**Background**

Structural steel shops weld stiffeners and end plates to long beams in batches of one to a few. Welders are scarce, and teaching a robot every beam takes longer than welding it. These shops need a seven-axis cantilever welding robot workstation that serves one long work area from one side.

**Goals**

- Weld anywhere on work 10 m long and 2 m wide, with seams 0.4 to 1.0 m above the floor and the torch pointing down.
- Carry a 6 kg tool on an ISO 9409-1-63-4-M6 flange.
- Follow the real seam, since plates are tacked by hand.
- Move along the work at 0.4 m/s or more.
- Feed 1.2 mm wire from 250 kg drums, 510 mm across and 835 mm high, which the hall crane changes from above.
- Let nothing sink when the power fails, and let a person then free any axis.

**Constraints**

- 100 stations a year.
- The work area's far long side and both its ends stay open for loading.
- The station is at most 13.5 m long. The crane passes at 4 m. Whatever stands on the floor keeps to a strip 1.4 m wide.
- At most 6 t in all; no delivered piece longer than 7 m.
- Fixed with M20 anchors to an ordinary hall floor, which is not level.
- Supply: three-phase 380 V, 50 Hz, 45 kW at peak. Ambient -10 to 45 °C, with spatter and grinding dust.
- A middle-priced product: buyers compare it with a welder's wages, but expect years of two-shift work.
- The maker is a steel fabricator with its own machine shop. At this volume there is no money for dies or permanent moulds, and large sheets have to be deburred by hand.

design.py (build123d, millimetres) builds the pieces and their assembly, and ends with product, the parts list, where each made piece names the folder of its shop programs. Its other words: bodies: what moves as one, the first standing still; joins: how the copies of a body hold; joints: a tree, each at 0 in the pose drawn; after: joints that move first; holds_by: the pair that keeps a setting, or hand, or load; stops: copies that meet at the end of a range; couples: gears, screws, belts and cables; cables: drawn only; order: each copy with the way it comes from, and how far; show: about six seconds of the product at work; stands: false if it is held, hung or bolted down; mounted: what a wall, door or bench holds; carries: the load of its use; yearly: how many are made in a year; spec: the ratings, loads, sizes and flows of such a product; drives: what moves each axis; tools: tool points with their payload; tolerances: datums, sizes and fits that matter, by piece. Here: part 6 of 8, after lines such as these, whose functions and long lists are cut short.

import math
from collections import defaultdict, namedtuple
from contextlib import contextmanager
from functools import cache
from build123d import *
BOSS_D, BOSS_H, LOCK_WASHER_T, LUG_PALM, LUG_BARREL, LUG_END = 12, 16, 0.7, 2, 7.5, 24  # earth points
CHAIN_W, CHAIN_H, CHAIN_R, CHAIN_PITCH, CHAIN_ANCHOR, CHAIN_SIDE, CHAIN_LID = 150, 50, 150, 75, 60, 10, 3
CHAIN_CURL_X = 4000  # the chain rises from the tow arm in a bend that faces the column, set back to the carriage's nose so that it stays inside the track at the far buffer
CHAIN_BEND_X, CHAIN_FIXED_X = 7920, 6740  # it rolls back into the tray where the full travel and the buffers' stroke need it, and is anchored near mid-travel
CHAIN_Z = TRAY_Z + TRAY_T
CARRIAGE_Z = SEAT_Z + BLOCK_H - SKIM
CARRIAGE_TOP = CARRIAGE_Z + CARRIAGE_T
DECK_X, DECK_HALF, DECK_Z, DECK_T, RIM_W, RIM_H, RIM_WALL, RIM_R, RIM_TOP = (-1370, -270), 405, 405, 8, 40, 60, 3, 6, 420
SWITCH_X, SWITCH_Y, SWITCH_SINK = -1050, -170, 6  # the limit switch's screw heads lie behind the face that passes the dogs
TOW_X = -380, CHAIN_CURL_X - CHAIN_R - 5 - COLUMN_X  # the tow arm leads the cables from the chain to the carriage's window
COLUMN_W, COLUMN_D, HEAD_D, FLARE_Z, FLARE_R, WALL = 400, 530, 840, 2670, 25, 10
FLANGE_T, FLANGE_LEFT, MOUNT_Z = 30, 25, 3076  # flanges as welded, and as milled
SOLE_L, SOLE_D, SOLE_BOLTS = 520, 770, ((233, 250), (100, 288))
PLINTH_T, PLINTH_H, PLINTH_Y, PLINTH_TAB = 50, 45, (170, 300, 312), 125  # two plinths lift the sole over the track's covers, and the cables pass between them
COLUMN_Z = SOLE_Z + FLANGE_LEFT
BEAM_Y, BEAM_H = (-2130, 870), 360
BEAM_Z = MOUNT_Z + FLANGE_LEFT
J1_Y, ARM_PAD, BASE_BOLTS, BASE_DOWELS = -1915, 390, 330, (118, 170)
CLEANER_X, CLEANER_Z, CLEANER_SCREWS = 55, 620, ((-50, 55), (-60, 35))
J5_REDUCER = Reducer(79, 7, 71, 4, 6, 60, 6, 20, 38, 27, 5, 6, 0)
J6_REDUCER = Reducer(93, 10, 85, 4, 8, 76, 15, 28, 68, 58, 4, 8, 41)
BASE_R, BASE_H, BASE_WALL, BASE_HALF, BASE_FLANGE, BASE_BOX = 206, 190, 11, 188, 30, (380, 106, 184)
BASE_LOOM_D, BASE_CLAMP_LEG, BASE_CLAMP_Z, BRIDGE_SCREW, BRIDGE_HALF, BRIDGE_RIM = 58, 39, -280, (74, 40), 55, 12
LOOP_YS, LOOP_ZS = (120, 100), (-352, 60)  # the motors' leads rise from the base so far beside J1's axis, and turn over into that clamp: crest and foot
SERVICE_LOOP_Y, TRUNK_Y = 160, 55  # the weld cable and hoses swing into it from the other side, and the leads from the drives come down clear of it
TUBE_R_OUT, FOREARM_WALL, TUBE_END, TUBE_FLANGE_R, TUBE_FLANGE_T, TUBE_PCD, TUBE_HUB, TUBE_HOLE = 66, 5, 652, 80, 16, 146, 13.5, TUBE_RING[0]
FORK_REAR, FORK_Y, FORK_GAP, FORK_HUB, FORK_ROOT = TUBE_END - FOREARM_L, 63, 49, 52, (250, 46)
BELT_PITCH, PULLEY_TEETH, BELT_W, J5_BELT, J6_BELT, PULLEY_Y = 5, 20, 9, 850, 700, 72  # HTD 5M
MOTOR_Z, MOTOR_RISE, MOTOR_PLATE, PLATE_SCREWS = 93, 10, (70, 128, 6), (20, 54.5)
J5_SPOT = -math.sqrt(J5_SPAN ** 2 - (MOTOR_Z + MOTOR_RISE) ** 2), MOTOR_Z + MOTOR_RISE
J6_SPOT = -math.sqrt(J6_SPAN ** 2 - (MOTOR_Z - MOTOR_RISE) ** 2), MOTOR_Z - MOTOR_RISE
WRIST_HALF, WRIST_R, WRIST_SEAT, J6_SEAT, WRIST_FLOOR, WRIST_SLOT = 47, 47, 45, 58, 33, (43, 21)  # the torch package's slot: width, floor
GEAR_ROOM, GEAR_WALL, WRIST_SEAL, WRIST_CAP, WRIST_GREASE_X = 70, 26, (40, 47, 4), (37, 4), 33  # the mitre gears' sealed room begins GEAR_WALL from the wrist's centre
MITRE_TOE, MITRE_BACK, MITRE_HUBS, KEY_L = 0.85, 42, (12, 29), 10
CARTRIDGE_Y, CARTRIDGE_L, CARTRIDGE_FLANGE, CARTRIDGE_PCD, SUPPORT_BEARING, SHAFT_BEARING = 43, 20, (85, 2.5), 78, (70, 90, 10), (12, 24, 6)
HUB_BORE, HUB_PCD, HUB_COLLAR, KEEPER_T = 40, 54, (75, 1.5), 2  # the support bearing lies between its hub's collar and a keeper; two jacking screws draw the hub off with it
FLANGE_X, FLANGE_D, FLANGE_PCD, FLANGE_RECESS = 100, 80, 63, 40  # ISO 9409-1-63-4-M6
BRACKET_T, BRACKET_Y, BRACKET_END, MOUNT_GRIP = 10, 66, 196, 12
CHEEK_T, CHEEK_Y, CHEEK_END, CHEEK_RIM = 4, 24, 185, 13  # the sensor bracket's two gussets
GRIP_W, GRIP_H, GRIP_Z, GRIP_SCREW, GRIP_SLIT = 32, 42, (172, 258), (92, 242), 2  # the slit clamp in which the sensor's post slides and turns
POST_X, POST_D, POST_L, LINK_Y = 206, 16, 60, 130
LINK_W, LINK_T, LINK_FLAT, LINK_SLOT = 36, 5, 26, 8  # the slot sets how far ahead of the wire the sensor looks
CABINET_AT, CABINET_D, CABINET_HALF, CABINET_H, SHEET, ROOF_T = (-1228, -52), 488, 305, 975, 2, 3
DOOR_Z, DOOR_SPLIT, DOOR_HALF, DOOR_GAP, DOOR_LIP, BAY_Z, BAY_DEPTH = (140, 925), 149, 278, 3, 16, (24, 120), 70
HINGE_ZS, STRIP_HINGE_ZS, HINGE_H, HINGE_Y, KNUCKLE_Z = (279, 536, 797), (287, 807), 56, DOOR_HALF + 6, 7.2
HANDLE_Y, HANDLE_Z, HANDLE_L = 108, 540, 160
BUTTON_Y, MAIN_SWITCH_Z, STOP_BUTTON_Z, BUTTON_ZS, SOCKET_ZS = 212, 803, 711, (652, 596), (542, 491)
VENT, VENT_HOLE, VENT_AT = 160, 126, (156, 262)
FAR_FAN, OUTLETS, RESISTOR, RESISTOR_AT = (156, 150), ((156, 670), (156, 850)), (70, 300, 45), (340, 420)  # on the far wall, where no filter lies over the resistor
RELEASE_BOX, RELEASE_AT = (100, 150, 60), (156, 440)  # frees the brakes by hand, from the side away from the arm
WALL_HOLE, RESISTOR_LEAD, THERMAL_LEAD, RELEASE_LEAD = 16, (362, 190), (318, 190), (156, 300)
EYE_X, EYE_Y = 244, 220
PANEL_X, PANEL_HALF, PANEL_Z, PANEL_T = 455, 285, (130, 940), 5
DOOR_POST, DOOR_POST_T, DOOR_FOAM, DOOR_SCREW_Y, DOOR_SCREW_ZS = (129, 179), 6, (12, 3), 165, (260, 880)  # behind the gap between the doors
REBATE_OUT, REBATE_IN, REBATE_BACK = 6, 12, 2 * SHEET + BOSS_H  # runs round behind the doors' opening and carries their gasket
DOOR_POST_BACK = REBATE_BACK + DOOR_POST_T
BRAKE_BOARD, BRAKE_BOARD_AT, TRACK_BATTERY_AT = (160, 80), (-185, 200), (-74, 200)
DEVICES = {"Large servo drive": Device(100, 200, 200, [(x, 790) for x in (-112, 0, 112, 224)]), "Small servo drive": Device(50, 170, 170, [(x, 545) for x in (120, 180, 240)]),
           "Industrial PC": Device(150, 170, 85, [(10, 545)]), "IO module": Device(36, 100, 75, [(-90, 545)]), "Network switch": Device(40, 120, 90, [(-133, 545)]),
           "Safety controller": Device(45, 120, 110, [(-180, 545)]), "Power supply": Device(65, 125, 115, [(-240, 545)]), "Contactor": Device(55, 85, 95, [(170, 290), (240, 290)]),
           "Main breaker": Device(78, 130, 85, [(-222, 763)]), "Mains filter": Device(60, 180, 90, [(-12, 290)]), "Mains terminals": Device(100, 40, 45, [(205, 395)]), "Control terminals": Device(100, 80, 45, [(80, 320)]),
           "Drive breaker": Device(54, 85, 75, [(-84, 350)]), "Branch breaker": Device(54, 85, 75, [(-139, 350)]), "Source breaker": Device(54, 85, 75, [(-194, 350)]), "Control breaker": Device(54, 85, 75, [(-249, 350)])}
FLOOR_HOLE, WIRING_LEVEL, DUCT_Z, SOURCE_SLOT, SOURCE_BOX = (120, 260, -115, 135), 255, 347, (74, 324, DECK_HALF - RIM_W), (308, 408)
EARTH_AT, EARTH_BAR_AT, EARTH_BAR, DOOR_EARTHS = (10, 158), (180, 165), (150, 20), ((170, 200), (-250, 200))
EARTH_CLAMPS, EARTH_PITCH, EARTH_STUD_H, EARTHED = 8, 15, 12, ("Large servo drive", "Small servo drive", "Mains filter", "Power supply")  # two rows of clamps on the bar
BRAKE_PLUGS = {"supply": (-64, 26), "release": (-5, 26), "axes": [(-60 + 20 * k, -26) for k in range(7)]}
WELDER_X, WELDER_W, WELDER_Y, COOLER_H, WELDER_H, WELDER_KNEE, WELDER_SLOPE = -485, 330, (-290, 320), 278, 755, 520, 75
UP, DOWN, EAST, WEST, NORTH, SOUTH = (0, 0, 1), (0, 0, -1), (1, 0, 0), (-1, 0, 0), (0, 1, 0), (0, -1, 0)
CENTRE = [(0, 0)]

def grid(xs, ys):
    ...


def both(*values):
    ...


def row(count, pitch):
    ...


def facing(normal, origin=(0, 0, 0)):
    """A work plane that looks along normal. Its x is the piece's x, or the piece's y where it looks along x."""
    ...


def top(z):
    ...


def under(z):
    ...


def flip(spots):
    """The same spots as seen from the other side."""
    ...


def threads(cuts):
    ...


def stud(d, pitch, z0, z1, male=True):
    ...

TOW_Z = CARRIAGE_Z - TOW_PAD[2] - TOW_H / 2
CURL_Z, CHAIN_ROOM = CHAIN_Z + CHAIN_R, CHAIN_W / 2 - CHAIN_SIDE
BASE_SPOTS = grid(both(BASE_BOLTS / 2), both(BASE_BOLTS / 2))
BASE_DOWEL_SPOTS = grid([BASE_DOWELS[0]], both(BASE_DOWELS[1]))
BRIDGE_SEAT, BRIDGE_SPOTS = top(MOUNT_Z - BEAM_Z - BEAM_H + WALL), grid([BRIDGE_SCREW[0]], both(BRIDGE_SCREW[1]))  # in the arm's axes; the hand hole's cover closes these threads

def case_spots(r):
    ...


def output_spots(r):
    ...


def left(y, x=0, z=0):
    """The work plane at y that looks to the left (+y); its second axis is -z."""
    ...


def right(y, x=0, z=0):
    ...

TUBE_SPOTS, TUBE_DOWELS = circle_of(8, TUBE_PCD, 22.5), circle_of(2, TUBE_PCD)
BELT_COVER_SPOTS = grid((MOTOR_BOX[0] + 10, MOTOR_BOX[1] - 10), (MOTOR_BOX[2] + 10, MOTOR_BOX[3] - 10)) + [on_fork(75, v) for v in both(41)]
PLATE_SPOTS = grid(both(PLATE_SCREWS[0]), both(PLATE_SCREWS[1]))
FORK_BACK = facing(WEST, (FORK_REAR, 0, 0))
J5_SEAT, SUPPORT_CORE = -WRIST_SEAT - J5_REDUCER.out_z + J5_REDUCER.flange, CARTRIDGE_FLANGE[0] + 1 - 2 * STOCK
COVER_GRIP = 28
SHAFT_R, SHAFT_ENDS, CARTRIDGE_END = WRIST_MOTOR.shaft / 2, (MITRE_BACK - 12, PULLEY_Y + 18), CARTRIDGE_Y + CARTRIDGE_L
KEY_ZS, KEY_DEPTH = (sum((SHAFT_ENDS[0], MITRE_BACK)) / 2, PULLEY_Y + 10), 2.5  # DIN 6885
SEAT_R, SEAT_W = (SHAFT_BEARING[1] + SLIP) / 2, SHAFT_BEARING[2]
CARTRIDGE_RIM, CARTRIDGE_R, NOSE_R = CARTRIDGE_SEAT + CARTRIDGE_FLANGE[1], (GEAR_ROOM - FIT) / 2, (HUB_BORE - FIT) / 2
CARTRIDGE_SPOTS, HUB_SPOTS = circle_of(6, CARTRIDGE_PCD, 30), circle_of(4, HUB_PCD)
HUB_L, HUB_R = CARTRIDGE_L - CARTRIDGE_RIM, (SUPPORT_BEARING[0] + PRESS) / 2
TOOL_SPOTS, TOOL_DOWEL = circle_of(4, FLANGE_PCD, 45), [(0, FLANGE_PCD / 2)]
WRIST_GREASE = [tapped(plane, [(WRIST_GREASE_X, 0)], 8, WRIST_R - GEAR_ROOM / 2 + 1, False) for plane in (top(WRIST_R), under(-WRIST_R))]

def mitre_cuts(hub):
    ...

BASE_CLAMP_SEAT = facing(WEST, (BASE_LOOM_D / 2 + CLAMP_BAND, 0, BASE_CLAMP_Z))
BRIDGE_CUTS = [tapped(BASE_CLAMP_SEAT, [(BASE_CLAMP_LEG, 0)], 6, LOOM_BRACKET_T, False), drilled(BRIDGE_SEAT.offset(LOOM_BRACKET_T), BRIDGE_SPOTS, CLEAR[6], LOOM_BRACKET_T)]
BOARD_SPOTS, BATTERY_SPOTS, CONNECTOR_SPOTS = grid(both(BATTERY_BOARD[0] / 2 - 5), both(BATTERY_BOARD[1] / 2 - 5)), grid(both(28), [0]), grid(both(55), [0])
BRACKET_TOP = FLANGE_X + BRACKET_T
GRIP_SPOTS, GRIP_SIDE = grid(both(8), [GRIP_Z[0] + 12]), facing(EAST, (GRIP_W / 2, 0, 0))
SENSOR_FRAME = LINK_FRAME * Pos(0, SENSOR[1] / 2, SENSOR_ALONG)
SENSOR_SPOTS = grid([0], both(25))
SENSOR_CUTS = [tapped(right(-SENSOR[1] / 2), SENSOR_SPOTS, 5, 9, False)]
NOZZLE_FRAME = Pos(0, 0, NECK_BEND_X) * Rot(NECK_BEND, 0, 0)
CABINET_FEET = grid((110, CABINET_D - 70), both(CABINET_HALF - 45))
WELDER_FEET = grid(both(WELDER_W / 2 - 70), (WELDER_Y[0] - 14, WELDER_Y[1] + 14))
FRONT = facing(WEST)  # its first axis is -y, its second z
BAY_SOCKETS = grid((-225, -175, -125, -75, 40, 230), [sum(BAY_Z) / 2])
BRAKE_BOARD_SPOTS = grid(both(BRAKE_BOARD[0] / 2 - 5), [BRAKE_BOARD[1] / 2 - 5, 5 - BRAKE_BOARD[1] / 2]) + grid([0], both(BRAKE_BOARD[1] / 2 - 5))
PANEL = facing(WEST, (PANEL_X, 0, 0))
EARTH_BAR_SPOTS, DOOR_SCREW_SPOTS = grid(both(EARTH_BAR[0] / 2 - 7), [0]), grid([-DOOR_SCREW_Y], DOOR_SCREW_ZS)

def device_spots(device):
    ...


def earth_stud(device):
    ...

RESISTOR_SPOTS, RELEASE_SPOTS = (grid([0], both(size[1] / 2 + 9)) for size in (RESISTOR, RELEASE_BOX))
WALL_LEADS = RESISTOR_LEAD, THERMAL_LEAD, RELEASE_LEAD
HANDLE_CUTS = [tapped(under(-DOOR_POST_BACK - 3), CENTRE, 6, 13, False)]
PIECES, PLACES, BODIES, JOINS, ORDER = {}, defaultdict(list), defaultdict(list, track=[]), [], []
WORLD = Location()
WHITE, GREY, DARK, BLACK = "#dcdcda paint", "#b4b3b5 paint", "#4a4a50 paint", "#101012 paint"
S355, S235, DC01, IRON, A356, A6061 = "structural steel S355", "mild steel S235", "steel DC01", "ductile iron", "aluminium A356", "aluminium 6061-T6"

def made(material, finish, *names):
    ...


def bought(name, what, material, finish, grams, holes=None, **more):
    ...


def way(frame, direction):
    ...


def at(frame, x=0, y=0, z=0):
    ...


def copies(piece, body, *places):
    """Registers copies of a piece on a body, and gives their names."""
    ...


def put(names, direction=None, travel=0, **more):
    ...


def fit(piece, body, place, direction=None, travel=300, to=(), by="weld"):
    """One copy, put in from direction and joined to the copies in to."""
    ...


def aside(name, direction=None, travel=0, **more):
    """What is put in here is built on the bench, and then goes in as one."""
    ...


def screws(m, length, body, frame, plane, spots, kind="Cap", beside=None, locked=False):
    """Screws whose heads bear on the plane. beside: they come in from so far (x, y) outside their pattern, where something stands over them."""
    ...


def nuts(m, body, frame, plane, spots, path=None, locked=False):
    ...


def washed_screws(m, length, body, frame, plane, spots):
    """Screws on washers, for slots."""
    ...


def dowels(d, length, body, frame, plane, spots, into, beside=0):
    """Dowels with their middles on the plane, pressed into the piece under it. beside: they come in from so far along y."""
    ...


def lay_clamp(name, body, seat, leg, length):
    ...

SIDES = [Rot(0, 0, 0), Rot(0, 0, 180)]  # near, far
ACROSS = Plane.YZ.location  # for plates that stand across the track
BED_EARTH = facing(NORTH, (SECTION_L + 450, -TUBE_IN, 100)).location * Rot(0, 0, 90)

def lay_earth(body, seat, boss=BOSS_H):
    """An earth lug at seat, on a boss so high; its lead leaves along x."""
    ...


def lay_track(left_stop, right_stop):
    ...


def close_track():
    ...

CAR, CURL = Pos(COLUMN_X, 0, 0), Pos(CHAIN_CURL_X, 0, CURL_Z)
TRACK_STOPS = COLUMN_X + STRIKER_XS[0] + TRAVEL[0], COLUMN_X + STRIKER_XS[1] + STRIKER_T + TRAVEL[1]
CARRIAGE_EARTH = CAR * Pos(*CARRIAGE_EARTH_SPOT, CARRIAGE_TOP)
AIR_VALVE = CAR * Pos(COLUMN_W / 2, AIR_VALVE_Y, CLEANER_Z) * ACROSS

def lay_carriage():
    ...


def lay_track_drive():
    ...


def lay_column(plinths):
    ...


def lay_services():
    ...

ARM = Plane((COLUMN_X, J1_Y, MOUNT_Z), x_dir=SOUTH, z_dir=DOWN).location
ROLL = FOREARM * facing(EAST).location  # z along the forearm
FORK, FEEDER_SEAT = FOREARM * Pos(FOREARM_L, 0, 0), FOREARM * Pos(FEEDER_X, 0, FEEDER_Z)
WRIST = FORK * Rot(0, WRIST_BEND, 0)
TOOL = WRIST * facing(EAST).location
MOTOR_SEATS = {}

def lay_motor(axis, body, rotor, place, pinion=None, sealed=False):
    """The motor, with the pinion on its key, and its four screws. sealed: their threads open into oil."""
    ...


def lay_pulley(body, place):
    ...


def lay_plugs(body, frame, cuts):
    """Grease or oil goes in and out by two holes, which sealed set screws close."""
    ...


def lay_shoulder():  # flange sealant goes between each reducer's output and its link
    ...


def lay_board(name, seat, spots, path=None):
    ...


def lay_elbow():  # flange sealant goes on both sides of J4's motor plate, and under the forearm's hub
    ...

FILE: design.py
def lay_wrist():  # flange sealant goes under the cartridge, J6's reducer and the tool flange
    outward = {"J5": FORK * right(0).location, "J6": FORK * left(0).location}
    with aside("wrist", way(FORK, EAST), 100):
        fork = fit("Wrist fork", "forearm", FORK)
        body = fit("Wrist body", "wrist", WRIST, way(FORK, EAST), 150)
        lay_plugs("wrist", WRIST, WRIST_GREASE)
        place, turned_place = FORK * left(J5_SEAT - J5_REDUCER.flange).location, WRIST * left(J5_SEAT - J5_REDUCER.flange).location
        put(copies("J5 reducer case", "forearm", place) + copies("J5 reducer output", "wrist", turned_place) + copies("J5 reducer input", "J5 input", place), way(FORK, SOUTH), 60)
        screws(4, 14, "forearm", place, under(0), case_spots(J5_REDUCER))
        screws(5, 20, "wrist", WRIST, left(-WRIST_FLOOR), output_spots(J5_REDUCER))
        side = WRIST * left(0).location
        fit("Wrist end cap", "wrist", side * Pos(0, 0, GEAR_WALL - WRIST_CAP[1]), way(side, UP), 60, [body], "press")
        fit("Wrist lip seal", "wrist", TOOL * under(GEAR_WALL).location, way(TOOL, UP), 60, [body], "press")
        key = lambda z: fit("Shaft key", "bevel shaft", side * facing(EAST, (SHAFT_R - KEY_DEPTH, 0, z)).location * Rot(0, 0, 90), way(side, EAST), 10)
        with aside("bevel cartridge", way(side, UP), 80):
            shaft = fit("Bevel shaft", "bevel shaft", side)
            bearing = lambda z: put(copies("Shaft bearing inner", "bevel shaft", side * Pos(0, 0, z)) + copies("Shaft bearing outer", "wrist", side * Pos(0, 0, z)), way(side, UP), 60)
            first = bearing(CARTRIDGE_Y)  # the inner rings are pressed on; the outer rings slide in, against both sides of the cartridge's shoulder
            fit("Bevel cartridge", "wrist", side * Pos(0, 0, CARTRIDGE_Y), way(side, UP), 60)
            for inner, _ in (first, bearing(CARTRIDGE_END - SEAT_W)):
                JOINS.append([inner, shaft, "press"])
            key(KEY_ZS[0])
            fit("Driving mitre gear", "bevel shaft", side, way(side, DOWN), 40)
            screws(4, 6, "bevel shaft", side, mitre_cuts(MITRE_HUBS[0])[0].plane, CENTRE, "Set", locked=True)
        screws(3, 10, "wrist", side, top(CARTRIDGE_Y + CARTRIDGE_RIM), CARTRIDGE_SPOTS, "Button", locked=True)
        with aside("support bearing", way(side, UP), 50):  # its outer ring floats in the fork, as J5's reducer locates the wrist
            hub = fit("Support hub", "wrist", side * Pos(0, 0, CARTRIDGE_END - HUB_L))
            seat = side * Pos(0, 0, FORK_Y - SUPPORT_BEARING[2])
            inner, _ = put(copies("Support bearing inner", "wrist", seat) + copies("Support bearing outer", "forearm", seat), way(side, UP), 20)
            JOINS.append([inner, hub, "press"])
        fit("Bearing keeper", "wrist", side * Pos(0, 0, CARTRIDGE_END), way(side, UP), 40)
        screws(4, 20, "wrist", side, top(CARTRIDGE_END + KEEPER_T), HUB_SPOTS, locked=True)
        place = TOOL * Pos(0, 0, J6_SEAT)
        with aside("J6 reducer", way(TOOL, UP), 80):
            put(copies("J6 reducer case", "wrist", place) + copies("J6 reducer output", "tool", place) + copies("J6 reducer input", "J6 input", place))
            fit("Hollow mitre gear", "J6 input", TOOL, way(TOOL, DOWN), 30)
            screws(4, 6, "J6 input", TOOL, mitre_cuts(MITRE_HUBS[1])[0].plane, CENTRE, "Set", locked=True)
        screws(4, 20, "wrist", place, top(J6_REDUCER.flange), case_spots(J6_REDUCER))
        flange = fit("Tool flange", "tool", TOOL, way(TOOL, UP), 90)
        screws(4, 16, "tool", TOOL, top(FLANGE_X - 6), output_spots(J6_REDUCER))
        dowels(6, 24, "tool", TOOL, top(FLANGE_X + 4.5), TOOL_DOWEL, flange)
        fit("Pulley spacer", "bevel shaft", side * Pos(0, 0, CARTRIDGE_END), way(side, UP), 40)
        key(KEY_ZS[1])
        for axis, hand, (x, z), driven in (("J5", 1, J5_SPOT, "J5 input"), ("J6", -1, J6_SPOT, "bevel shaft")):
            face = outward[axis]
            holder, seat = face * Pos(x, hand * MOTOR_Z, FORK_Y), face * Pos(x, hand * z, FORK_Y) * Rot(0, 0, 180)  # each motor's sockets face the wider gap of the box
            with aside(f"{axis} drive", way(face, UP), 130):
                fit("Wrist motor plate", "forearm", holder)
                lay_motor("Wrist", "forearm", f"{axis} rotor", seat)
                lay_pulley(f"{axis} rotor", seat * Pos(0, 0, PULLEY_Y - FORK_Y))
            washed_screws(5, 16, "forearm", holder, top(MOTOR_PLATE[2]), PLATE_SPOTS)
            lay_pulley(driven, (face if hand > 0 else side) * Pos(0, 0, PULLEY_Y))
            put(copies(f"{axis} belt", "forearm", face * Pos(0, 0, PULLEY_Y + 8.5) * Rot(0, 0, math.degrees(math.atan2(hand * z, x)))), in_place="wound")  # endless: it is hung on the motor's pulley and goes on with the driven one, with the motor slid forward
            fit("Right belt cover" if hand > 0 else "Left belt cover", "forearm", face * Pos(0, 0, FORK_Y), way(face, UP), 60)
            screws(4, 35, "forearm", face, top(FORK_Y + COVER_GRIP), [(u, hand * v) for u, v in BELT_COVER_SPOTS])
        dowels(6, 16, "forearm", FORK, FORK_BACK, TUBE_DOWELS, fork)
    screws(6, 30, "forearm", ROLL, under(TUBE_END - TUBE_FLANGE_T), TUBE_SPOTS, beside=(80, 80))


def lay_tool():
    with aside("sensor bracket", way(TOOL, UP), 100):
        bracket = fit("Sensor bracket", "tool", TOOL)
        for x, side in ((FLANGE_D / 2, EAST), (-FLANGE_D / 2 - CHEEK_T, WEST)):  # TIG
            fit("Sensor gusset", "tool", TOOL * Pos(x, 0, 0) * ACROSS, way(TOOL, side), 30, [bracket])
        clamp = fit("Sensor clamp", "tool", TOOL, way(TOOL, NORTH), 40)
        screws(5, 20, "tool", TOOL, right(BRACKET_Y - BRACKET_T), GRIP_SPOTS, locked=True)
    put(copies("Torch mount", "tool", TOOL) + copies("Torch neck", "tool", TOOL) + copies("Gas nozzle", "tool", TOOL * NOZZLE_FRAME), way(TOOL, UP), 200)
    screws(6, 30, "tool", TOOL, top(BRACKET_TOP + MOUNT_GRIP), TOOL_SPOTS, locked=True)
    end = TOOL * left(LINK_Y, 0, POST_X).location
    fit("Sensor post", "tool", end, way(end, UP), 60, [clamp], "clamp")
    screws(6, 30, "tool", TOOL, GRIP_SIDE, [GRIP_SCREW])
    with aside("seam sensor", way(end, UP), 60):
        fit("Sensor link", "tool", TOOL)
        put(copies("Seam sensor", "tool", TOOL * SENSOR_FRAME) + copies("Spatter shield", "tool", TOOL * SENSOR_FRAME), way(TOOL * SENSOR_FRAME, NORTH), 40)
        screws(5, 12, "tool", TOOL * SENSOR_FRAME, SENSOR_CUTS[0].plane.offset(LINK_T), SENSOR_SPOTS, locked=True)
    fit("Star knob", "tool", end * Pos(0, 0, LINK_T), way(end, UP), 30)


def lay_arm(pad):  # the arm is built upright on the bench, turned over and lifted under the beam
    with aside("loom bridge", DOWN, 400):  # goes up through the arm pad's window; its clamp is closed round the loom through the hand hole
        fit("Loom bridge", "carriage", ARM)
        lay_clamp("Base", "carriage", ARM * BASE_CLAMP_SEAT.location, BASE_CLAMP_LEG, 12)
    screws(6, 12, "carriage", ARM, BRIDGE_CUTS[1].plane, BRIDGE_SPOTS, locked=True)
    dowels(10, 32, "carriage", ARM, top(0), BASE_DOWEL_SPOTS, pad)
    with aside("arm", DOWN, 200):
        lay_shoulder()
        lay_elbow()
        lay_wrist()
    screws(20, 50, "carriage", ARM, top(BASE_FLANGE), BASE_SPOTS, beside=(150, 150), locked=True)
    lay_tool()


# ---------------------------------------------------------------- cabinet and power source
made(DC01, GREY, "Cabinet shell", "Cabinet floor", "Cabinet roof", "Cabinet front", "Cabinet door", "Button door", "Door rebate", "Socket panel")
made(S235, GREY, "Mounting plate", "Door post")
made("FR4", "green", "Brake board")
for name, what, finish, grams in (("Large servo drive", "AC servo drive 400 V 3 kW, 30 A peak, EtherCAT, safe torque off", "dark grey plastic", 2800), ("Small servo drive", "AC servo drive 400 V 750 W, 9 A peak, EtherCAT, safe torque off", "dark grey plastic", 1300),
                                  ("Braking resistor", "braking resistor 40 ohm 1000 W, IP54, with touch guard and thermal switch", "aluminium", 1600), ("Industrial PC", "fanless industrial PC 24 V 60 W, EtherCAT master, CAN", "black paint", 2200),
                                  ("Network switch", "Ethernet switch, 5 ports, 24 V", "grey paint", 350), ("Power supply", "enclosed power supply 400 V to 24 V, 480 W, 20 A", "aluminium", 1500),
                                  ("Contactor", "contactor, three poles, 32 A, coil 24 V 6 W, with auxiliary contacts", "grey plastic", 550), ("Main breaker", "circuit breaker and disconnector, three poles, 400 V 80 A, with terminal covers and door shaft", "grey plastic", 1200), ("Mains filter", "mains filter, three phases, 400 V 36 A", "aluminium", 1400),
                                  ("Drive breaker", "circuit breaker, three poles, 400 V 25 A", "grey plastic", 380), ("Source breaker", "circuit breaker, three poles, 400 V 50 A", "grey plastic", 380),
                                  ("Control breaker", "circuit breaker, three poles, 400 V 4 A", "grey plastic", 380), ("Branch breaker", "circuit breaker, three poles, 400 V 10 A", "grey plastic", 380),
                                  ("Safety controller", "safety controller 24 V 8 W, category 3 PL d, pulsed inputs, monitored reset, force-guided 6 A outputs, EtherCAT", "yellow plastic", 450),
                                  ("IO module", "EtherCAT input and output module 24 V 3 W, 16 in, 16 out", "grey plastic", 200),
                                  ("Mains terminals", "distribution terminal block, finger-safe, 400 V 32 A", "grey plastic", 250), ("Control terminals", "fused distribution terminal block, 24 V 20 A", "grey plastic", 300)):
    bought(name, what, "steel", finish, grams)
BARREL, RING = stud(22, 1.5, -14, -1), stud(22, 1.5, 0, 13, False)
LOCK, HINGE = "keyed cabinet swing handle lock with tongue; the handle latches in its tray", "weld-on cabinet hinge 56 x 47 with knurled pin"
SOURCE = "pulse MIG power source 500 A, 400 V, on its water cooler"
STOP, BUTTON = "emergency stop mushroom button, 22 mm barrel, with contact block, two NC channels", "push button, 22 mm barrel, with contact block, 24 V"
bought("Stop button", STOP, "PA6", "red plastic", 30, BARREL)
bought("Stop contact block", STOP, "PA6", "grey plastic", 30, RING)
MAIN_SWITCH = "door-coupling rotary handle for an 8 mm shaft, padlockable, 22 mm barrel"
bought("Main switch knob", MAIN_SWITCH, "PA6", "red plastic", 40, BARREL)
bought("Main switch plate", MAIN_SWITCH, "PA6", "yellow plastic", 30)
bought("Green button", BUTTON, "PA6", "green plastic", 15, BARREL)
bought("Contact block", BUTTON, "PA6", "grey plastic", 30, RING)
bought("Service socket", "USB panel socket 22 mm with cap", "PA6", "black plastic", 15, BARREL)
bought("Bay socket", "circular panel socket 22 mm, keyed", "zinc", "black paint", 60, BARREL)
bought("Earth lug", "earth ring terminal M6, 16 mm2", "copper", "tin", 4)
bought("Lock washer", "toothed lock washer 6.4 x 11", "spring steel", "zinc steel", 0.3)
bought("Entry grommet", "cable entry grommet 140 x 250 with gripping lips, EPDM foam", "foam rubber EPDM", "black rubber", 90)
bought("Source grommet", "cable grommet 148 x 38, EPDM", "rubber EPDM", "black rubber", 25)
bought("Door foam", "self-adhesive foam gasket, strip 12 x 3, EPDM", "foam rubber EPDM", "black rubber", 20)
bought("Brake release box", "brake release unit with key switch, axis selector, hold-to-run button and its own sealed lead battery, 24 V 1.2 Ah", "ABS", "yellow plastic", 1700)
bought("Wall grommet", "cable grommet for a 16 mm hole, EPDM", "rubber EPDM", "black rubber", 2)
bought("Weld boss", "weld-on boss 12 x 16, tapped M6", "mild steel S235", "bright steel", 11, stud(6, 1, BOSS_H, 0, False))
bought("Earth bar", "earth bar, sixteen screw clamps for 16 mm2", "brass", "brass", 420)
bought("Bracket grommet", "cable grommet for a 70 mm hole, EPDM", "rubber EPDM", "black rubber", 12)
bought("Panel nut", "panel nut M22 x 1.5", "brass", "nickel", 8, stud(22, 1.5, 0, 5, False))
bought("Lock body", LOCK, "zinc", "black paint", 150, BARREL)
bought("Door handle", LOCK, "zinc", "black paint", 110, threads(HANDLE_CUTS))
bought("Door tongue", "cabinet lock tongue, 8 mm square hole", "steel", "zinc steel", 40)
bought("Frame leaf", HINGE, "mild steel S235", "black paint", 70)
bought("Door leaf", HINGE, "mild steel S235", "black paint", 60)
bought("Hinge pin", HINGE, "steel", "zinc steel", 12)
bought("Filter fan", "filter fan 160 mm, 24 V 12 W, snap-in", "ABS", "#2c2c2c plastic", 600)
bought("Outlet filter", "outlet filter 160 mm, snap-in", "ABS", "#2c2c2c plastic", 200)
bought("Water cooler", SOURCE, "steel", "black paint", 27000)
bought("Power source", SOURCE, "steel", "black paint", 55000)
bought("Source lid", SOURCE, "steel", "#d8d8d8 paint", 2000)
bought("Source guard", SOURCE, "PP", "#c8504c plastic", 200)
bought("Cooler guard", SOURCE, "PP", "#c8504c plastic", 150)
CABINET = CAR * Pos(*CABINET_AT, DECK_Z)
DOORS, BACK_PANEL = CABINET * FRONT.location, CABINET * PANEL.location
LOCK_SEAT = DOORS * Pos(-HANDLE_Y, HANDLE_Z + 50)
WELDER = CAR * Pos(WELDER_X, 0, DECK_Z)
PANEL_EARTH = BACK_PANEL * Pos(*EARTH_AT)
RESISTOR_SEAT, TRACK_BATTERY = CABINET * left(CABINET_HALF + BOSS_H, *RESISTOR_AT).location, BACK_PANEL * Pos(*TRACK_BATTERY_AT) * Rot(0, 0, 90)
RELEASE_SEAT = CABINET * left(CABINET_HALF + BOSS_H, *RELEASE_AT).location
DOOR_EARTH, STRIP_EARTH, *DOOR_BOSSES = (DOORS * facing(DOWN, (*spot, -SHEET)).location for spot in (*DOOR_EARTHS, *DOOR_SCREW_SPOTS))


def lay_panel_parts(piece, nut, frame, spots, path):
    put(copies(piece, "carriage", *[frame * Pos(x, y) for x, y in spots]), WEST, 30)
    put(copies(nut, "carriage", *[frame * facing(DOWN, (x, y, -SHEET)).location for x, y in spots]), path=path)

def lay_cabinet():
    pins = {side: [DOORS * Pos(hand * HINGE_Y, z) * SIDES[hand < 0] for z in zs] for side, hand, zs in (("left", -1, STRIP_HINGE_ZS), ("right", 1, HINGE_ZS))}
    with aside("cabinet", UP, 300):  # TIG, stitched; powder-coated after welding
        shell = fit("Cabinet shell", "carriage", CABINET)
        floor = fit("Cabinet floor", "carriage", CABINET, DOWN, 50, [shell])
        back = fit("Mounting plate", "carriage", CABINET, WEST, 520, [shell])
        fit("Weld boss", "carriage", PANEL_EARTH, WEST, 50, [back])
        sill = fit("Socket panel", "carriage", CABINET, WEST, 150, [shell, floor])
        post = fit("Door post", "carriage", DOORS * Pos(0, 0, -DOOR_POST_BACK), WEST, 50, [sill])
        rebate = fit("Door rebate", "carriage", DOORS * Pos(0, 0, -REBATE_BACK) * Rot(0, 180, 0), WEST, 50, [post])
        front = fit("Cabinet front", "carriage", DOORS * Pos(0, 0, -SHEET), WEST, 50, [shell, floor, rebate])
        for seat, spots in ((RESISTOR_SEAT, RESISTOR_SPOTS), (RELEASE_SEAT, RELEASE_SPOTS)):
            for x, y in spots:
                fit("Weld boss", "carriage", seat * Pos(x, y, -BOSS_H), NORTH, 30, [shell])
        knuckles = [fit("Frame leaf", "carriage", pin, WEST, 30, [front]) for pin in pins["left"] + pins["right"]]
        fit("Cabinet roof", "carriage", CABINET * Pos(0, 0, CABINET_H - ROOF_T), UP, 50, [shell, front, post])
        put(copies("Eye bolt", "carriage", *[CABINET * Pos(EYE_X, y, CABINET_H) for y in both(EYE_Y)]), UP, 30)
        nuts(12, "carriage", CABINET, under(CABINET_H - ROOF_T), grid([EYE_X], both(EYE_Y)), [[0, 0, -150], [-400, 0, 0]])
    screws(8, 12, "carriage", CABINET, top(ROOF_T), CABINET_FEET, locked=True)
    for x, y in BAY_SOCKETS:
        lay_panel_parts("Bay socket", "Panel nut", DOORS * Pos(0, 0, -BAY_DEPTH), [(x, y)], [[30, 0, 0], [0, 0, 200], [0, x, 0], [-300, 0, 0]])
    for name, device in DEVICES.items():
        for x, y in device.spots:
            put(copies(name, "carriage", BACK_PANEL * Pos(x, y)), path=[[-500, 0, 0]] if name == "Main breaker" else [[-215, 0, 0], [0, x, 0], [-300, 0, 0]])
        screws(5, 8, "carriage", BACK_PANEL, top(3), [(x + u, y + v) for x, y in device.spots for u, v in device_spots(device)], locked=True)
    lay_board("Brake board", BACK_PANEL * Pos(*BRAKE_BOARD_AT), BRAKE_BOARD_SPOTS, [[-215, 0, 0], [0, BRAKE_BOARD_AT[0], 0], [-300, 0, 0]])
    fit("Battery box", "carriage", TRACK_BATTERY, WEST, 500)
    screws(4, 8, "carriage", TRACK_BATTERY, top(3), BATTERY_SPOTS)
    put(copies("Entry grommet", "carriage", CABINET), path=[[0, 0, 170], [-400, 0, 0]])
    put(copies("Source grommet", "carriage", WELDER), UP, 50)
    lay_earth("carriage", PANEL_EARTH)
    fit("Earth bar", "carriage", BACK_PANEL * Pos(*EARTH_BAR_AT), WEST, 20)
    screws(5, 8, "carriage", BACK_PANEL * Pos(*EARTH_BAR_AT), top(3), EARTH_BAR_SPOTS, locked=True)
    fit("Door foam", "carriage", DOORS * Pos(0, 0, SHEET - REBATE_BACK), WEST, 50, [rebate], "glue")
    with aside("button door", WEST, 100):
        leaf = fit("Button door", "carriage", DOORS)
        for pin in pins["left"]:
            fit("Door leaf", "carriage", pin * SIDES[1], WEST, 30, [leaf])
        for seat in (STRIP_EARTH, *DOOR_BOSSES):
            fit("Weld boss", "carriage", seat, EAST, 30, [leaf])
        lay_earth("carriage", STRIP_EARTH)
        knob = DOORS * Pos(-BUTTON_Y, MAIN_SWITCH_Z)
        put(copies("Main switch plate", "carriage", knob) + copies("Main switch knob", "carriage", knob), WEST, 30)
        fit("Panel nut", "carriage", knob * under(-SHEET).location, EAST, 30)
        for piece, nut, zs in (("Stop button", "Stop contact block", [STOP_BUTTON_Z]), ("Green button", "Contact block", BUTTON_ZS), ("Service socket", "Panel nut", SOCKET_ZS)):
            lay_panel_parts(piece, nut, DOORS, grid([-BUTTON_Y], zs), [[30, 0, 0]])
    screws(6, 16, "carriage", DOORS, under(-DOOR_POST_BACK), flip(DOOR_SCREW_SPOTS))
    with aside("cabinet door", path=[[0, -22, 0], [-100, 0, 0]], turn={"at": at(DOORS, -DOOR_POST[0], 0, -DOOR_POST_BACK), "axis": UP, "angle": -5.5}):  # it is hung with its tongue turned aside; drawn locked, the tongue is hooked behind the post
        leaf = fit("Cabinet door", "door", DOORS)
        for pin in pins["right"]:
            fit("Door leaf", "door", pin * SIDES[1], WEST, 30, [leaf])
        fit("Weld boss", "door", DOOR_EARTH, EAST, 30, [leaf])
        lay_earth("door", DOOR_EARTH)
        put(copies("Lock body", "door", LOCK_SEAT) + copies("Door handle", "door lock", LOCK_SEAT), WEST, 40)
        fit("Panel nut", "door", LOCK_SEAT * under(-SHEET).location, EAST, 40)
        fit("Door tongue", "door lock", LOCK_SEAT * Pos(0, 0, -DOOR_POST_BACK - 4.1), EAST, 40)
        screws(6, 12, "door lock", LOCK_SEAT, under(-DOOR_POST_BACK - 4.1), CENTRE, "Button", locked=True)
    for side, hand in (("left", -1), ("right", 1)):
        for pin in pins[side]:
            fit("Hinge pin", "carriage", pin * SIDES[hand < 0] * left(0, 0, KNUCKLE_Z).location, UP, HINGE_H + 5, [knuckles.pop(0)], "press")
    fit("Filter fan", "carriage", CABINET * right(-CABINET_HALF, *VENT_AT).location, SOUTH, 100, [shell], "snap")
    for piece, spot in (("Filter fan", FAR_FAN), *(("Outlet filter", spot) for spot in OUTLETS)):
        fit(piece, "carriage", CABINET * left(CABINET_HALF, *spot).location, NORTH, 100, [shell], "snap")
    put(copies("Wall grommet", "carriage", *[CABINET * left(CABINET_HALF, *spot).location for spot in WALL_LEADS]), NORTH, 30)
    fit("Braking resistor", "carriage", RESISTOR_SEAT, NORTH, 100)
    screws(6, 12, "carriage", RESISTOR_SEAT, top(3), RESISTOR_SPOTS, locked=True)
    fit("Brake release box", "carriage", RELEASE_SEAT, NORTH, 100)
    screws(6, 12, "carriage", RELEASE_SEAT, top(3), RELEASE_SPOTS)  # no thread lock, which would crack the ABS
    corners = both(WELDER_W / 2 - 22)
    put(copies("Water cooler", "carriage", WELDER) + copies("Power source", "carriage", WELDER) + copies("Source lid", "carriage", WELDER * Pos(0, 0, WELDER_H - 3))
        + copies("Source guard", "carriage", *[WELDER * Pos(x, 0, 0) for x in corners]) + copies("Cooler guard", "carriage", *[WELDER * Pos(x, WELDER_Y[0], 0) for x in corners]), UP, 100)
    screws(8, 12, "carriage", WELDER, top(4), WELDER_FEET, beside=(0, 100), locked=True)


# ---------------------------------------------------------------- the station, in the order in which it goes together
lay_track(*TRACK_STOPS)
PLINTHS = lay_carriage()
lay_track_drive()
ARM_SEAT = lay_column(PLINTHS)
lay_arm(ARM_SEAT)
lay_cabinet()
lay_services()
close_track()


# ---------------------------------------------------------------- cables and hoses
CABLES = []
POWER, SIGNAL, SHEATH, HOSE, EARTH, CONDUIT = "#2a2a2a rubber", "#3c4a3c rubber", "black rubber", "#2c5c9c plastic", "#8ca428 plastic", "#dcdcda plastic"
LOOM_R, LOOM_LANE, SERVICE_X = 16, 90, 50  # the ring of leads round the weld cable; where that cable lies under the deck, and in column and beam
PHASE_LANES, EARTH_LANE, RETURN_LANES, HOSE_LANE, SIGNAL_LANE, SHELF_RISE = (-48, -34.5, -21), -8, (7, 23.5), 38, 49, 6  # across the drag chain; hoses and signal cables lie two high
OUTER_R, LINER_LEAD_R = 24.5, 17.5  # J1's and J2's leads in J1's tube; J5's and J6's round the torch package in J4's liner
WRIST_LEADS = (76, 17.5, 5), (54, 25, 14), (104, -17.5, -5), (126, -25, -14)  # J5's and J6's power and encoder leads: angle in the liner, y in the forearm, y into the motor box
FOOT_Z = CARRIAGE_TOP + PLINTH_H / 2  # where the cables pass under the column's sole
TAKEN = defaultdict(int)


def via(body, frame, *points):
    return [(body, Vector(at(frame, *p))) for p in points]


def lead(d, finish, corners, radius=0):
    """A cable through corners (body, point), each rounded as far as radius or its neighbours let it."""
    points = [p for _, p in corners]
    ways = [(b - a).normalized() for a, b in zip(points, points[1:])]
    halves = [0] + [math.tan(math.radians(a.get_angle(b)) / 2) for a, b in zip(ways, ways[1:])] + [0]
    room = [((b - a).length - 1) / max(p + q, 1e-6) for a, b, p, q in zip(points, points[1:], halves, halves[1:])]
    through = [(*corners[0], ways[0])]
    for k in range(1, len(points) - 1):
        reach = max(min(radius or 4 * d, room[k - 1], room[k]) * halves[k], 0.5)
        through += [(corners[k][0], points[k] - ways[k - 1] * reach, ways[k - 1]), (corners[k][0], points[k] + ways[k] * reach, ways[k])]
    through.append((*corners[-1], ways[-1]))
    CABLES.append({"d": d, "finish": finish, "through": [[body, [round(v, 1) for v in p], [round(v, 3) for v in w]] for body, p, w in through]})


def beside(route, across, u, v):
    """The corners of a cable that lies in a loom along route."""
    ways = [(b - a).normalized() for (_, a), (_, b) in zip(route, route[1:])]
    off, corners = Vector(across) * u + ways[0].cross(Vector(across)) * v, []
    for (body, p), a, b in zip(route, [ways[0]] + ways, ways + [ways[-1]]):
        mitre = off - a * (off.dot(a + b) / a.dot(a + b))
        corners.append((body, p + mitre))
        off = mitre - b * mitre.dot(b)
    return corners


def motor_plug(axis, signal, out):
    """The last two corners of a lead to a motor's power or encoder plug."""
    body, place, m = MOTOR_SEATS[axis]
    y, z = (m.cap_d / 2 + 0.14 * m.frame, -m.length - 0.45 * m.cap_l) if signal else (0.668 * m.frame, -0.85 * m.length)
    return via(body, place, (0, y + out, z), (0, y, z))


def terminal(name, copy=0, upper=False, shift=0, level=WIRING_LEVEL, side=0):
    """The first two corners of a lead from a plug of a device in the cabinet."""
    device = DEVICES[name]
    x, y = device.spots[copy][0] + side, device.spots[copy][1] + (0.05 if upper else -0.3) * device.h + shift
    return via("carriage", BACK_PANEL, (x, y, device.d + 12), (x, y, level))


def free_terminal(name):
    """The same from the next free place on a device that takes many leads."""
    device, k = DEVICES[name], TAKEN[name]
    TAKEN[name] += 1
    return terminal(name, 0, k % 2 == 1, (0, -1, 1)[k // 6] * 0.07 * device.h, WIRING_LEVEL + 3 * k, row(3, 0.1 * device.w + 2.5)[k // 2 % 3])


def board_plug(x, y, height=0):
    return via("carriage", BACK_PANEL * Pos(*BRAKE_BOARD_AT), (x, y, 11.6 + height), (x, y, WIRING_LEVEL - 60))


def link(d, start, end, finish=SHEATH):
    lead(d, finish, start + end[::-1])


def earth_bar(k, level=110):
    x, y = row(EARTH_CLAMPS, EARTH_PITCH)[k % EARTH_CLAMPS], row(2, EARTH_PITCH)[k // EARTH_CLAMPS]
    return via("carriage", BACK_PANEL * Pos(*EARTH_BAR_AT), (x, y, EARTH_BAR[1]), (x, y, level))


def earth_terminal(name, copy, level):
    device = DEVICES[name]
    return via("carriage", BACK_PANEL * Pos(*device.spots[copy]), (*earth_stud(device), EARTH_STUD_H), (*earth_stud(device), level))


def through_wall(spot, start):
    """From the foot of a unit on the cabinet's far wall, at the height start, in through the grommet at spot."""
    x, z = spot
    return via("carriage", CABINET, (x, CABINET_HALF + 45, start), (x, CABINET_HALF + 45, z), (x, CABINET_HALF - 85, z))


def earth_lug(body, seat, out=30, boss=BOSS_H):
    z = boss + LOCK_WASHER_T + LUG_BARREL / 2
    return via(body, seat, (LUG_END, 0, z), (LUG_END + out, 0, z))


def out_of_cabinet(start, y, z=DUCT_Z, shift=0):
    """From a plug down through the floor, to lie at y under the deck."""
    x = CABINET_AT[0] + sum(FLOOR_HOLE[:2]) / 2 + shift
    return start + via("carriage", CAR, (x, y, DECK_Z + 90), (x, y, DECK_Z + 7), (x, y, DECK_Z - DECK_T - 3), (x, y, z))


def to_source(x, y, outer=False):
    """From the lane y under the deck, through the far riser and up behind the cooler; outer: in the second row."""
    back, z = (SOURCE_SLOT[2] - 10, DUCT_Z - 14) if outer else (SOURCE_SLOT[1] + 14, DUCT_Z)
    return via("carriage", CAR * Pos(WELDER_X + x, 0, 0), (0, y, z), (0, back - 55, z), (0, back, z), (0, back, DECK_Z + SOURCE_BOX[0]))


def through_chain(y, out=0):
    """From the supply's trench, along the drag chain and through the tow arm; out: how far outside the chain's middle line."""
    low, high, arm = CHAIN_Z + CHAIN_H / 2 - out, CURL_Z + CHAIN_R - CHAIN_H / 2 + out, TOW_Z - 10 + out
    bend, curl = CHAIN_BEND_X + CHAIN_R - CHAIN_H / 2 + out, CHAIN_CURL_X - CHAIN_R + CHAIN_H / 2 - out
    return (via("track", WORLD, (CHAIN_FIXED_X - 150, y, 0), (CHAIN_FIXED_X - 150, y, low), (bend, y, low), (bend, y, high))
            + via("carriage", WORLD, (curl, y, high), (curl, y, CURL_Z - 2), (curl, y, arm), (curl - CHAIN_ANCHOR, y, arm)) + via("carriage", CAR, (TOW_X[0] - 60, y, arm), (TOW_X[0] - 75, y, CARRIAGE_TOP + 15)))


def under_sole(y):
    """From the lane y under the deck down between the plinths."""
    return via("carriage", CAR, (-SOLE_L / 2 - 140, y, DUCT_Z), (-SOLE_L / 2 - 60, y, FOOT_Z))


def up_to_arm(y):
    return under_sole(y) + via("carriage", CAR, (0, y, FOOT_Z), (0, y, BEAM_Z + BEAM_H / 2), (-TRUNK_Y, J1_Y, BEAM_Z + BEAM_H / 2), (-TRUNK_Y, J1_Y, MOUNT_Z + 40))


def over_base_clamp(spot, side, *onward):
    """The corners of a lead that comes from y = side and turns down to its spot in the clamp over J1; onward: the loom's way before that, from the clamp outward."""
    route = via("carriage", ARM, (0, 0, BASE_CLAMP_Z), (0, 0, LOOP_ZS[0]), (0, side, LOOP_ZS[0]), *onward)
    return beside(route, way(ARM, EAST), spot[0], -spot[1])[::-1]


def wire_cabinet():
    large, small = [("Large servo drive", k) for k in range(4)], [("Small servo drive", k) for k in (2, 1, 0)]
    drives = large + small
    safety, rail, io = (lambda name=name: free_terminal(name) for name in ("Safety controller", "Control terminals", "IO module"))

    def chain(d, start, members, shift, side, level, finish=SHEATH):
        for a, b in zip([start] + [terminal(*drive, True, shift, level, side) for drive in members], members):
            link(d, a, terminal(*b, True, -shift, level, side), finish)

    for d, name, shift in ((12, "Drive breaker", 8), (14, "Source breaker", -5), (6, "Control breaker", 0)):
        link(d, terminal("Main breaker", 0, True, shift, side=12 * (d == 6)), terminal(name, 0, True))
    link(12, terminal("Drive breaker"), terminal("Mains filter"))
    link(12, terminal("Mains filter", 0, True), terminal("Contactor", 0))
    link(12, terminal("Contactor", 0, True), terminal("Contactor", 1))
    link(12, terminal("Contactor", 1, True), free_terminal("Mains terminals"))
    for end in [terminal(*drive, True, side=-12) for drive in large] + [terminal("Branch breaker", 0, True)]:
        link(12, free_terminal("Mains terminals"), end)
    chain(8, terminal("Branch breaker"), small[::-1], 4.5, 0, WIRING_LEVEL)
    resistor = lambda spot, rise: through_wall(spot, RESISTOR_AT[1] - RESISTOR[1] / 2) + via("carriage", CABINET, (PANEL_X - WIRING_LEVEL, CABINET_HALF - 130, rise))
    chain(9, resistor(RESISTOR_LEAD, 300), large, 5, 8, WIRING_LEVEL)
    link(6, resistor(THERMAL_LEAD, 260), safety())
    link(6, terminal("Control breaker"), terminal("Power supply"))
    link(8, terminal("Power supply", 0, True), rail())
    for end in (terminal("Industrial PC"), terminal("Network switch"), safety(), io()):
        link(5, rail(), end)
    for y, (x, z) in ((-1, VENT_AT), (1, FAR_FAN)):
        link(4, via("carriage", CABINET, (x, y * (CABINET_HALF - 62), z), (x, y * (CABINET_HALF - 100), z)), rail())
    chain(5, rail(), drives, 15, -7, WIRING_LEVEL + 10)
    chain(5, safety(), drives, 15, 7, WIRING_LEVEL + 30)
    link(5, terminal("Industrial PC", 0, True, 15), io(), SIGNAL)
    link(5, io(), safety(), SIGNAL)
    chain(5, safety(), drives, 15, 0, WIRING_LEVEL + 20, SIGNAL)
    link(5, terminal("Industrial PC", 0, True, 5), terminal("Network switch", 0, True), SIGNAL)
    link(7, safety(), board_plug(*BRAKE_PLUGS["supply"]))
    link(8, through_wall(RELEASE_LEAD, RELEASE_AT[1] - RELEASE_BOX[1] / 2), board_plug(*BRAKE_PLUGS["release"], 10))
    link(4, safety(), io())
    for k, drive in enumerate(drives):
        link(5, terminal(*drive, False, 15, WIRING_LEVEL + 10), board_plug(*BRAKE_PLUGS["axes"][k]))
    link(3, via("carriage", TRACK_BATTERY, (0, 0, 32), (0, 0, WIRING_LEVEL)), terminal(*large[0], False, -14, side=8))
    for k in range(2):
        link(4, terminal("Contactor", k, True, -6, WIRING_LEVEL - 30, 9), safety())
    link(4, terminal("Contactor", 0, False, -6, WIRING_LEVEL - 30, 9), terminal("Contactor", 1, False, -6, WIRING_LEVEL - 30, 9))
    link(4, terminal("Contactor", 0, False, 6, WIRING_LEVEL - 30, -9), safety())
    behind = lambda z, depth: via("carriage", DOORS, (-BUTTON_Y, z, -depth), (-BUTTON_Y, z, -depth - 50))
    link(6, behind(STOP_BUTTON_Z, 47), safety())
    link(4, behind(BUTTON_ZS[0], 47), io())
    link(4, behind(BUTTON_ZS[1], 47), safety())
    for k, z in enumerate(SOCKET_ZS):
        link(4, behind(z, 14), terminal("Industrial PC", 0, True, -5 - 6 * k, WIRING_LEVEL + 40))
    socket = lambda k, rise=0: via("carriage", DOORS, *((BAY_SOCKETS[k][0], BAY_SOCKETS[k][1] + rise, -BAY_DEPTH - depth) for depth in (14, 45)))
    for k, end in enumerate((safety(), safety(), io(), io(), io())):
        link(5, socket(k, -3), end)
    for k, shift in ((0, 7), (5, -7)):
        link(5, socket(k, 3), terminal("Network switch", 0, True, shift, WIRING_LEVEL + 50), SIGNAL)
    for k, (d, device) in enumerate([(4, ("Power supply", 0)), (7, ("Mains filter", 0))] + [(7, drive) for drive in drives], EARTH_CLAMPS - 1):
        link(d, earth_bar(k, WIRING_LEVEL - 20), earth_terminal(*device, WIRING_LEVEL - 20), EARTH)
    link(7, earth_bar(0), earth_lug("carriage", PANEL_EARTH) + via("carriage", PANEL_EARTH, (LUG_END + 30, 0, 110)), EARTH)
    link(5, earth_bar(2), earth_lug("carriage", STRIP_EARTH) + via("carriage", STRIP_EARTH, (LUG_END + 30, 0, 90)), EARTH)
    slack = via("carriage", DOORS, (DOOR_HALF - 70, DOOR_EARTHS[0][1] + 240, -170))  # lets the door open right round
    link(5, earth_bar(6) + slack, earth_lug("door", DOOR_EARTH, 25) + via("door", DOOR_EARTH, (LUG_END + 25, 0, 60)), EARTH)
    return dict(zip(("Track", "J1", "J2", "J3", "J4", "J5", "J6"), drives))


def wire_carriage(drives):
    bend = CHAIN_R - CHAIN_H / 2
    for y, side in zip(PHASE_LANES, row(3, -12)):
        lead(12, SHEATH, through_chain(y) + out_of_cabinet(terminal("Main breaker", side=side), y, DUCT_Z - 25)[::-1], bend)
    lead(10, EARTH, through_chain(EARTH_LANE) + out_of_cabinet(earth_bar(1, WIRING_LEVEL), EARTH_LANE, DUCT_Z - 25, 6)[::-1], bend)
    for y, x in zip(RETURN_LANES, (-14, 3)):
        lead(15, SHEATH, through_chain(y) + to_source(x, y), bend)
    for d, start, out in ((8, terminal("Network switch", 0, False, -9), SHELF_RISE), (7, free_terminal("Safety controller"), -SHELF_RISE)):
        lead(d, SIGNAL, through_chain(SIGNAL_LANE, out) + out_of_cabinet(start, SIGNAL_LANE, DUCT_Z + out, -1.3 * out)[::-1], bend + out)
    lead(10, HOSE, through_chain(HOSE_LANE, -SHELF_RISE) + to_source(18, HOSE_LANE), bend - SHELF_RISE)
    cleaner = lambda x: via("carriage", CAR, (CLEANER_X + x, -150, CLEANER_Z), (CLEANER_X + x, -COLUMN_D / 2, CLEANER_Z))
    rising = lambda x, y: under_sole(y) + via("carriage", CAR, (x, y, FOOT_Z), (x, -90, FOOT_Z), (x, -90, COLUMN_Z + 120))
    valve = lambda y, z, inside: via("carriage", AIR_VALVE, (y, z, -inside), (y, z, 0))
    lead(8, HOSE, through_chain(HOSE_LANE, SHELF_RISE) + via("carriage", CAR, (80, -30, FOOT_Z), (80, -30, COLUMN_Z + 120)) + valve(5, 0, 80), bend + SHELF_RISE)
    lead(8, HOSE, valve(-5, 0, COLUMN_W / 2 - CLEANER_X - 5)[::-1] + cleaner(5)[1:])
    lead(5, SHEATH, out_of_cabinet(free_terminal("Safety controller"), -136) + rising(70, -136) + valve(0, -8, 50))
    lead(7, SHEATH, out_of_cabinet(free_terminal("IO module"), -146) + rising(CLEANER_X - 5, -146) + cleaner(-5))
    lead(7, EARTH, out_of_cabinet(earth_bar(4), 66, DUCT_Z - 14, -6) + to_source(-20, 66, True))
    for d, finish, start, x, y in ((18, SHEATH, terminal("Source breaker"), -32, 7), (6, SIGNAL, terminal("Industrial PC", 0, False, 15), -52, 25),
                                   (4, SHEATH, free_terminal("Safety controller"), -63, 19), (5, SIGNAL, terminal("Network switch", 0, False, 10), 32, 32)):
        lead(d, finish, out_of_cabinet(start, y, DUCT_Z - 15) + to_source(x, y))
    lug = earth_lug("carriage", CARRIAGE_EARTH, boss=0)[0]
    lead(7, EARTH, out_of_cabinet(earth_bar(3), lug[1].Y, lug[1].Z) + [lug])
    lead(7, EARTH, earth_lug("track", BED_EARTH, BED_EARTH.position.Z - LUG_END))
    switch = via("carriage", CAR, (SWITCH_X, SWITCH_Y + 34, CARRIAGE_Z - 13), (SWITCH_X, -5, CARRIAGE_Z - 13), (-900, -5, CARRIAGE_Z - 13), (-900, -5, DUCT_Z - 38))
    lead(5, SHEATH, out_of_cabinet(free_terminal("Safety controller"), -5, DUCT_Z - 38, -7) + switch[::-1])
    for signal, d, y in ((False, 12, 42), (True, 7, 56)):
        run = under_sole(y) + via("carriage", CAR, (SOLE_L / 2 + 35, y, FOOT_Z), (SOLE_L / 2 + 35, y, COLUMN_Z + 70))
        lead(d, SIGNAL if signal else POWER, out_of_cabinet(terminal(*drives["Track"], False, -14 * signal), y) + run + motor_plug("Track", signal, 70))
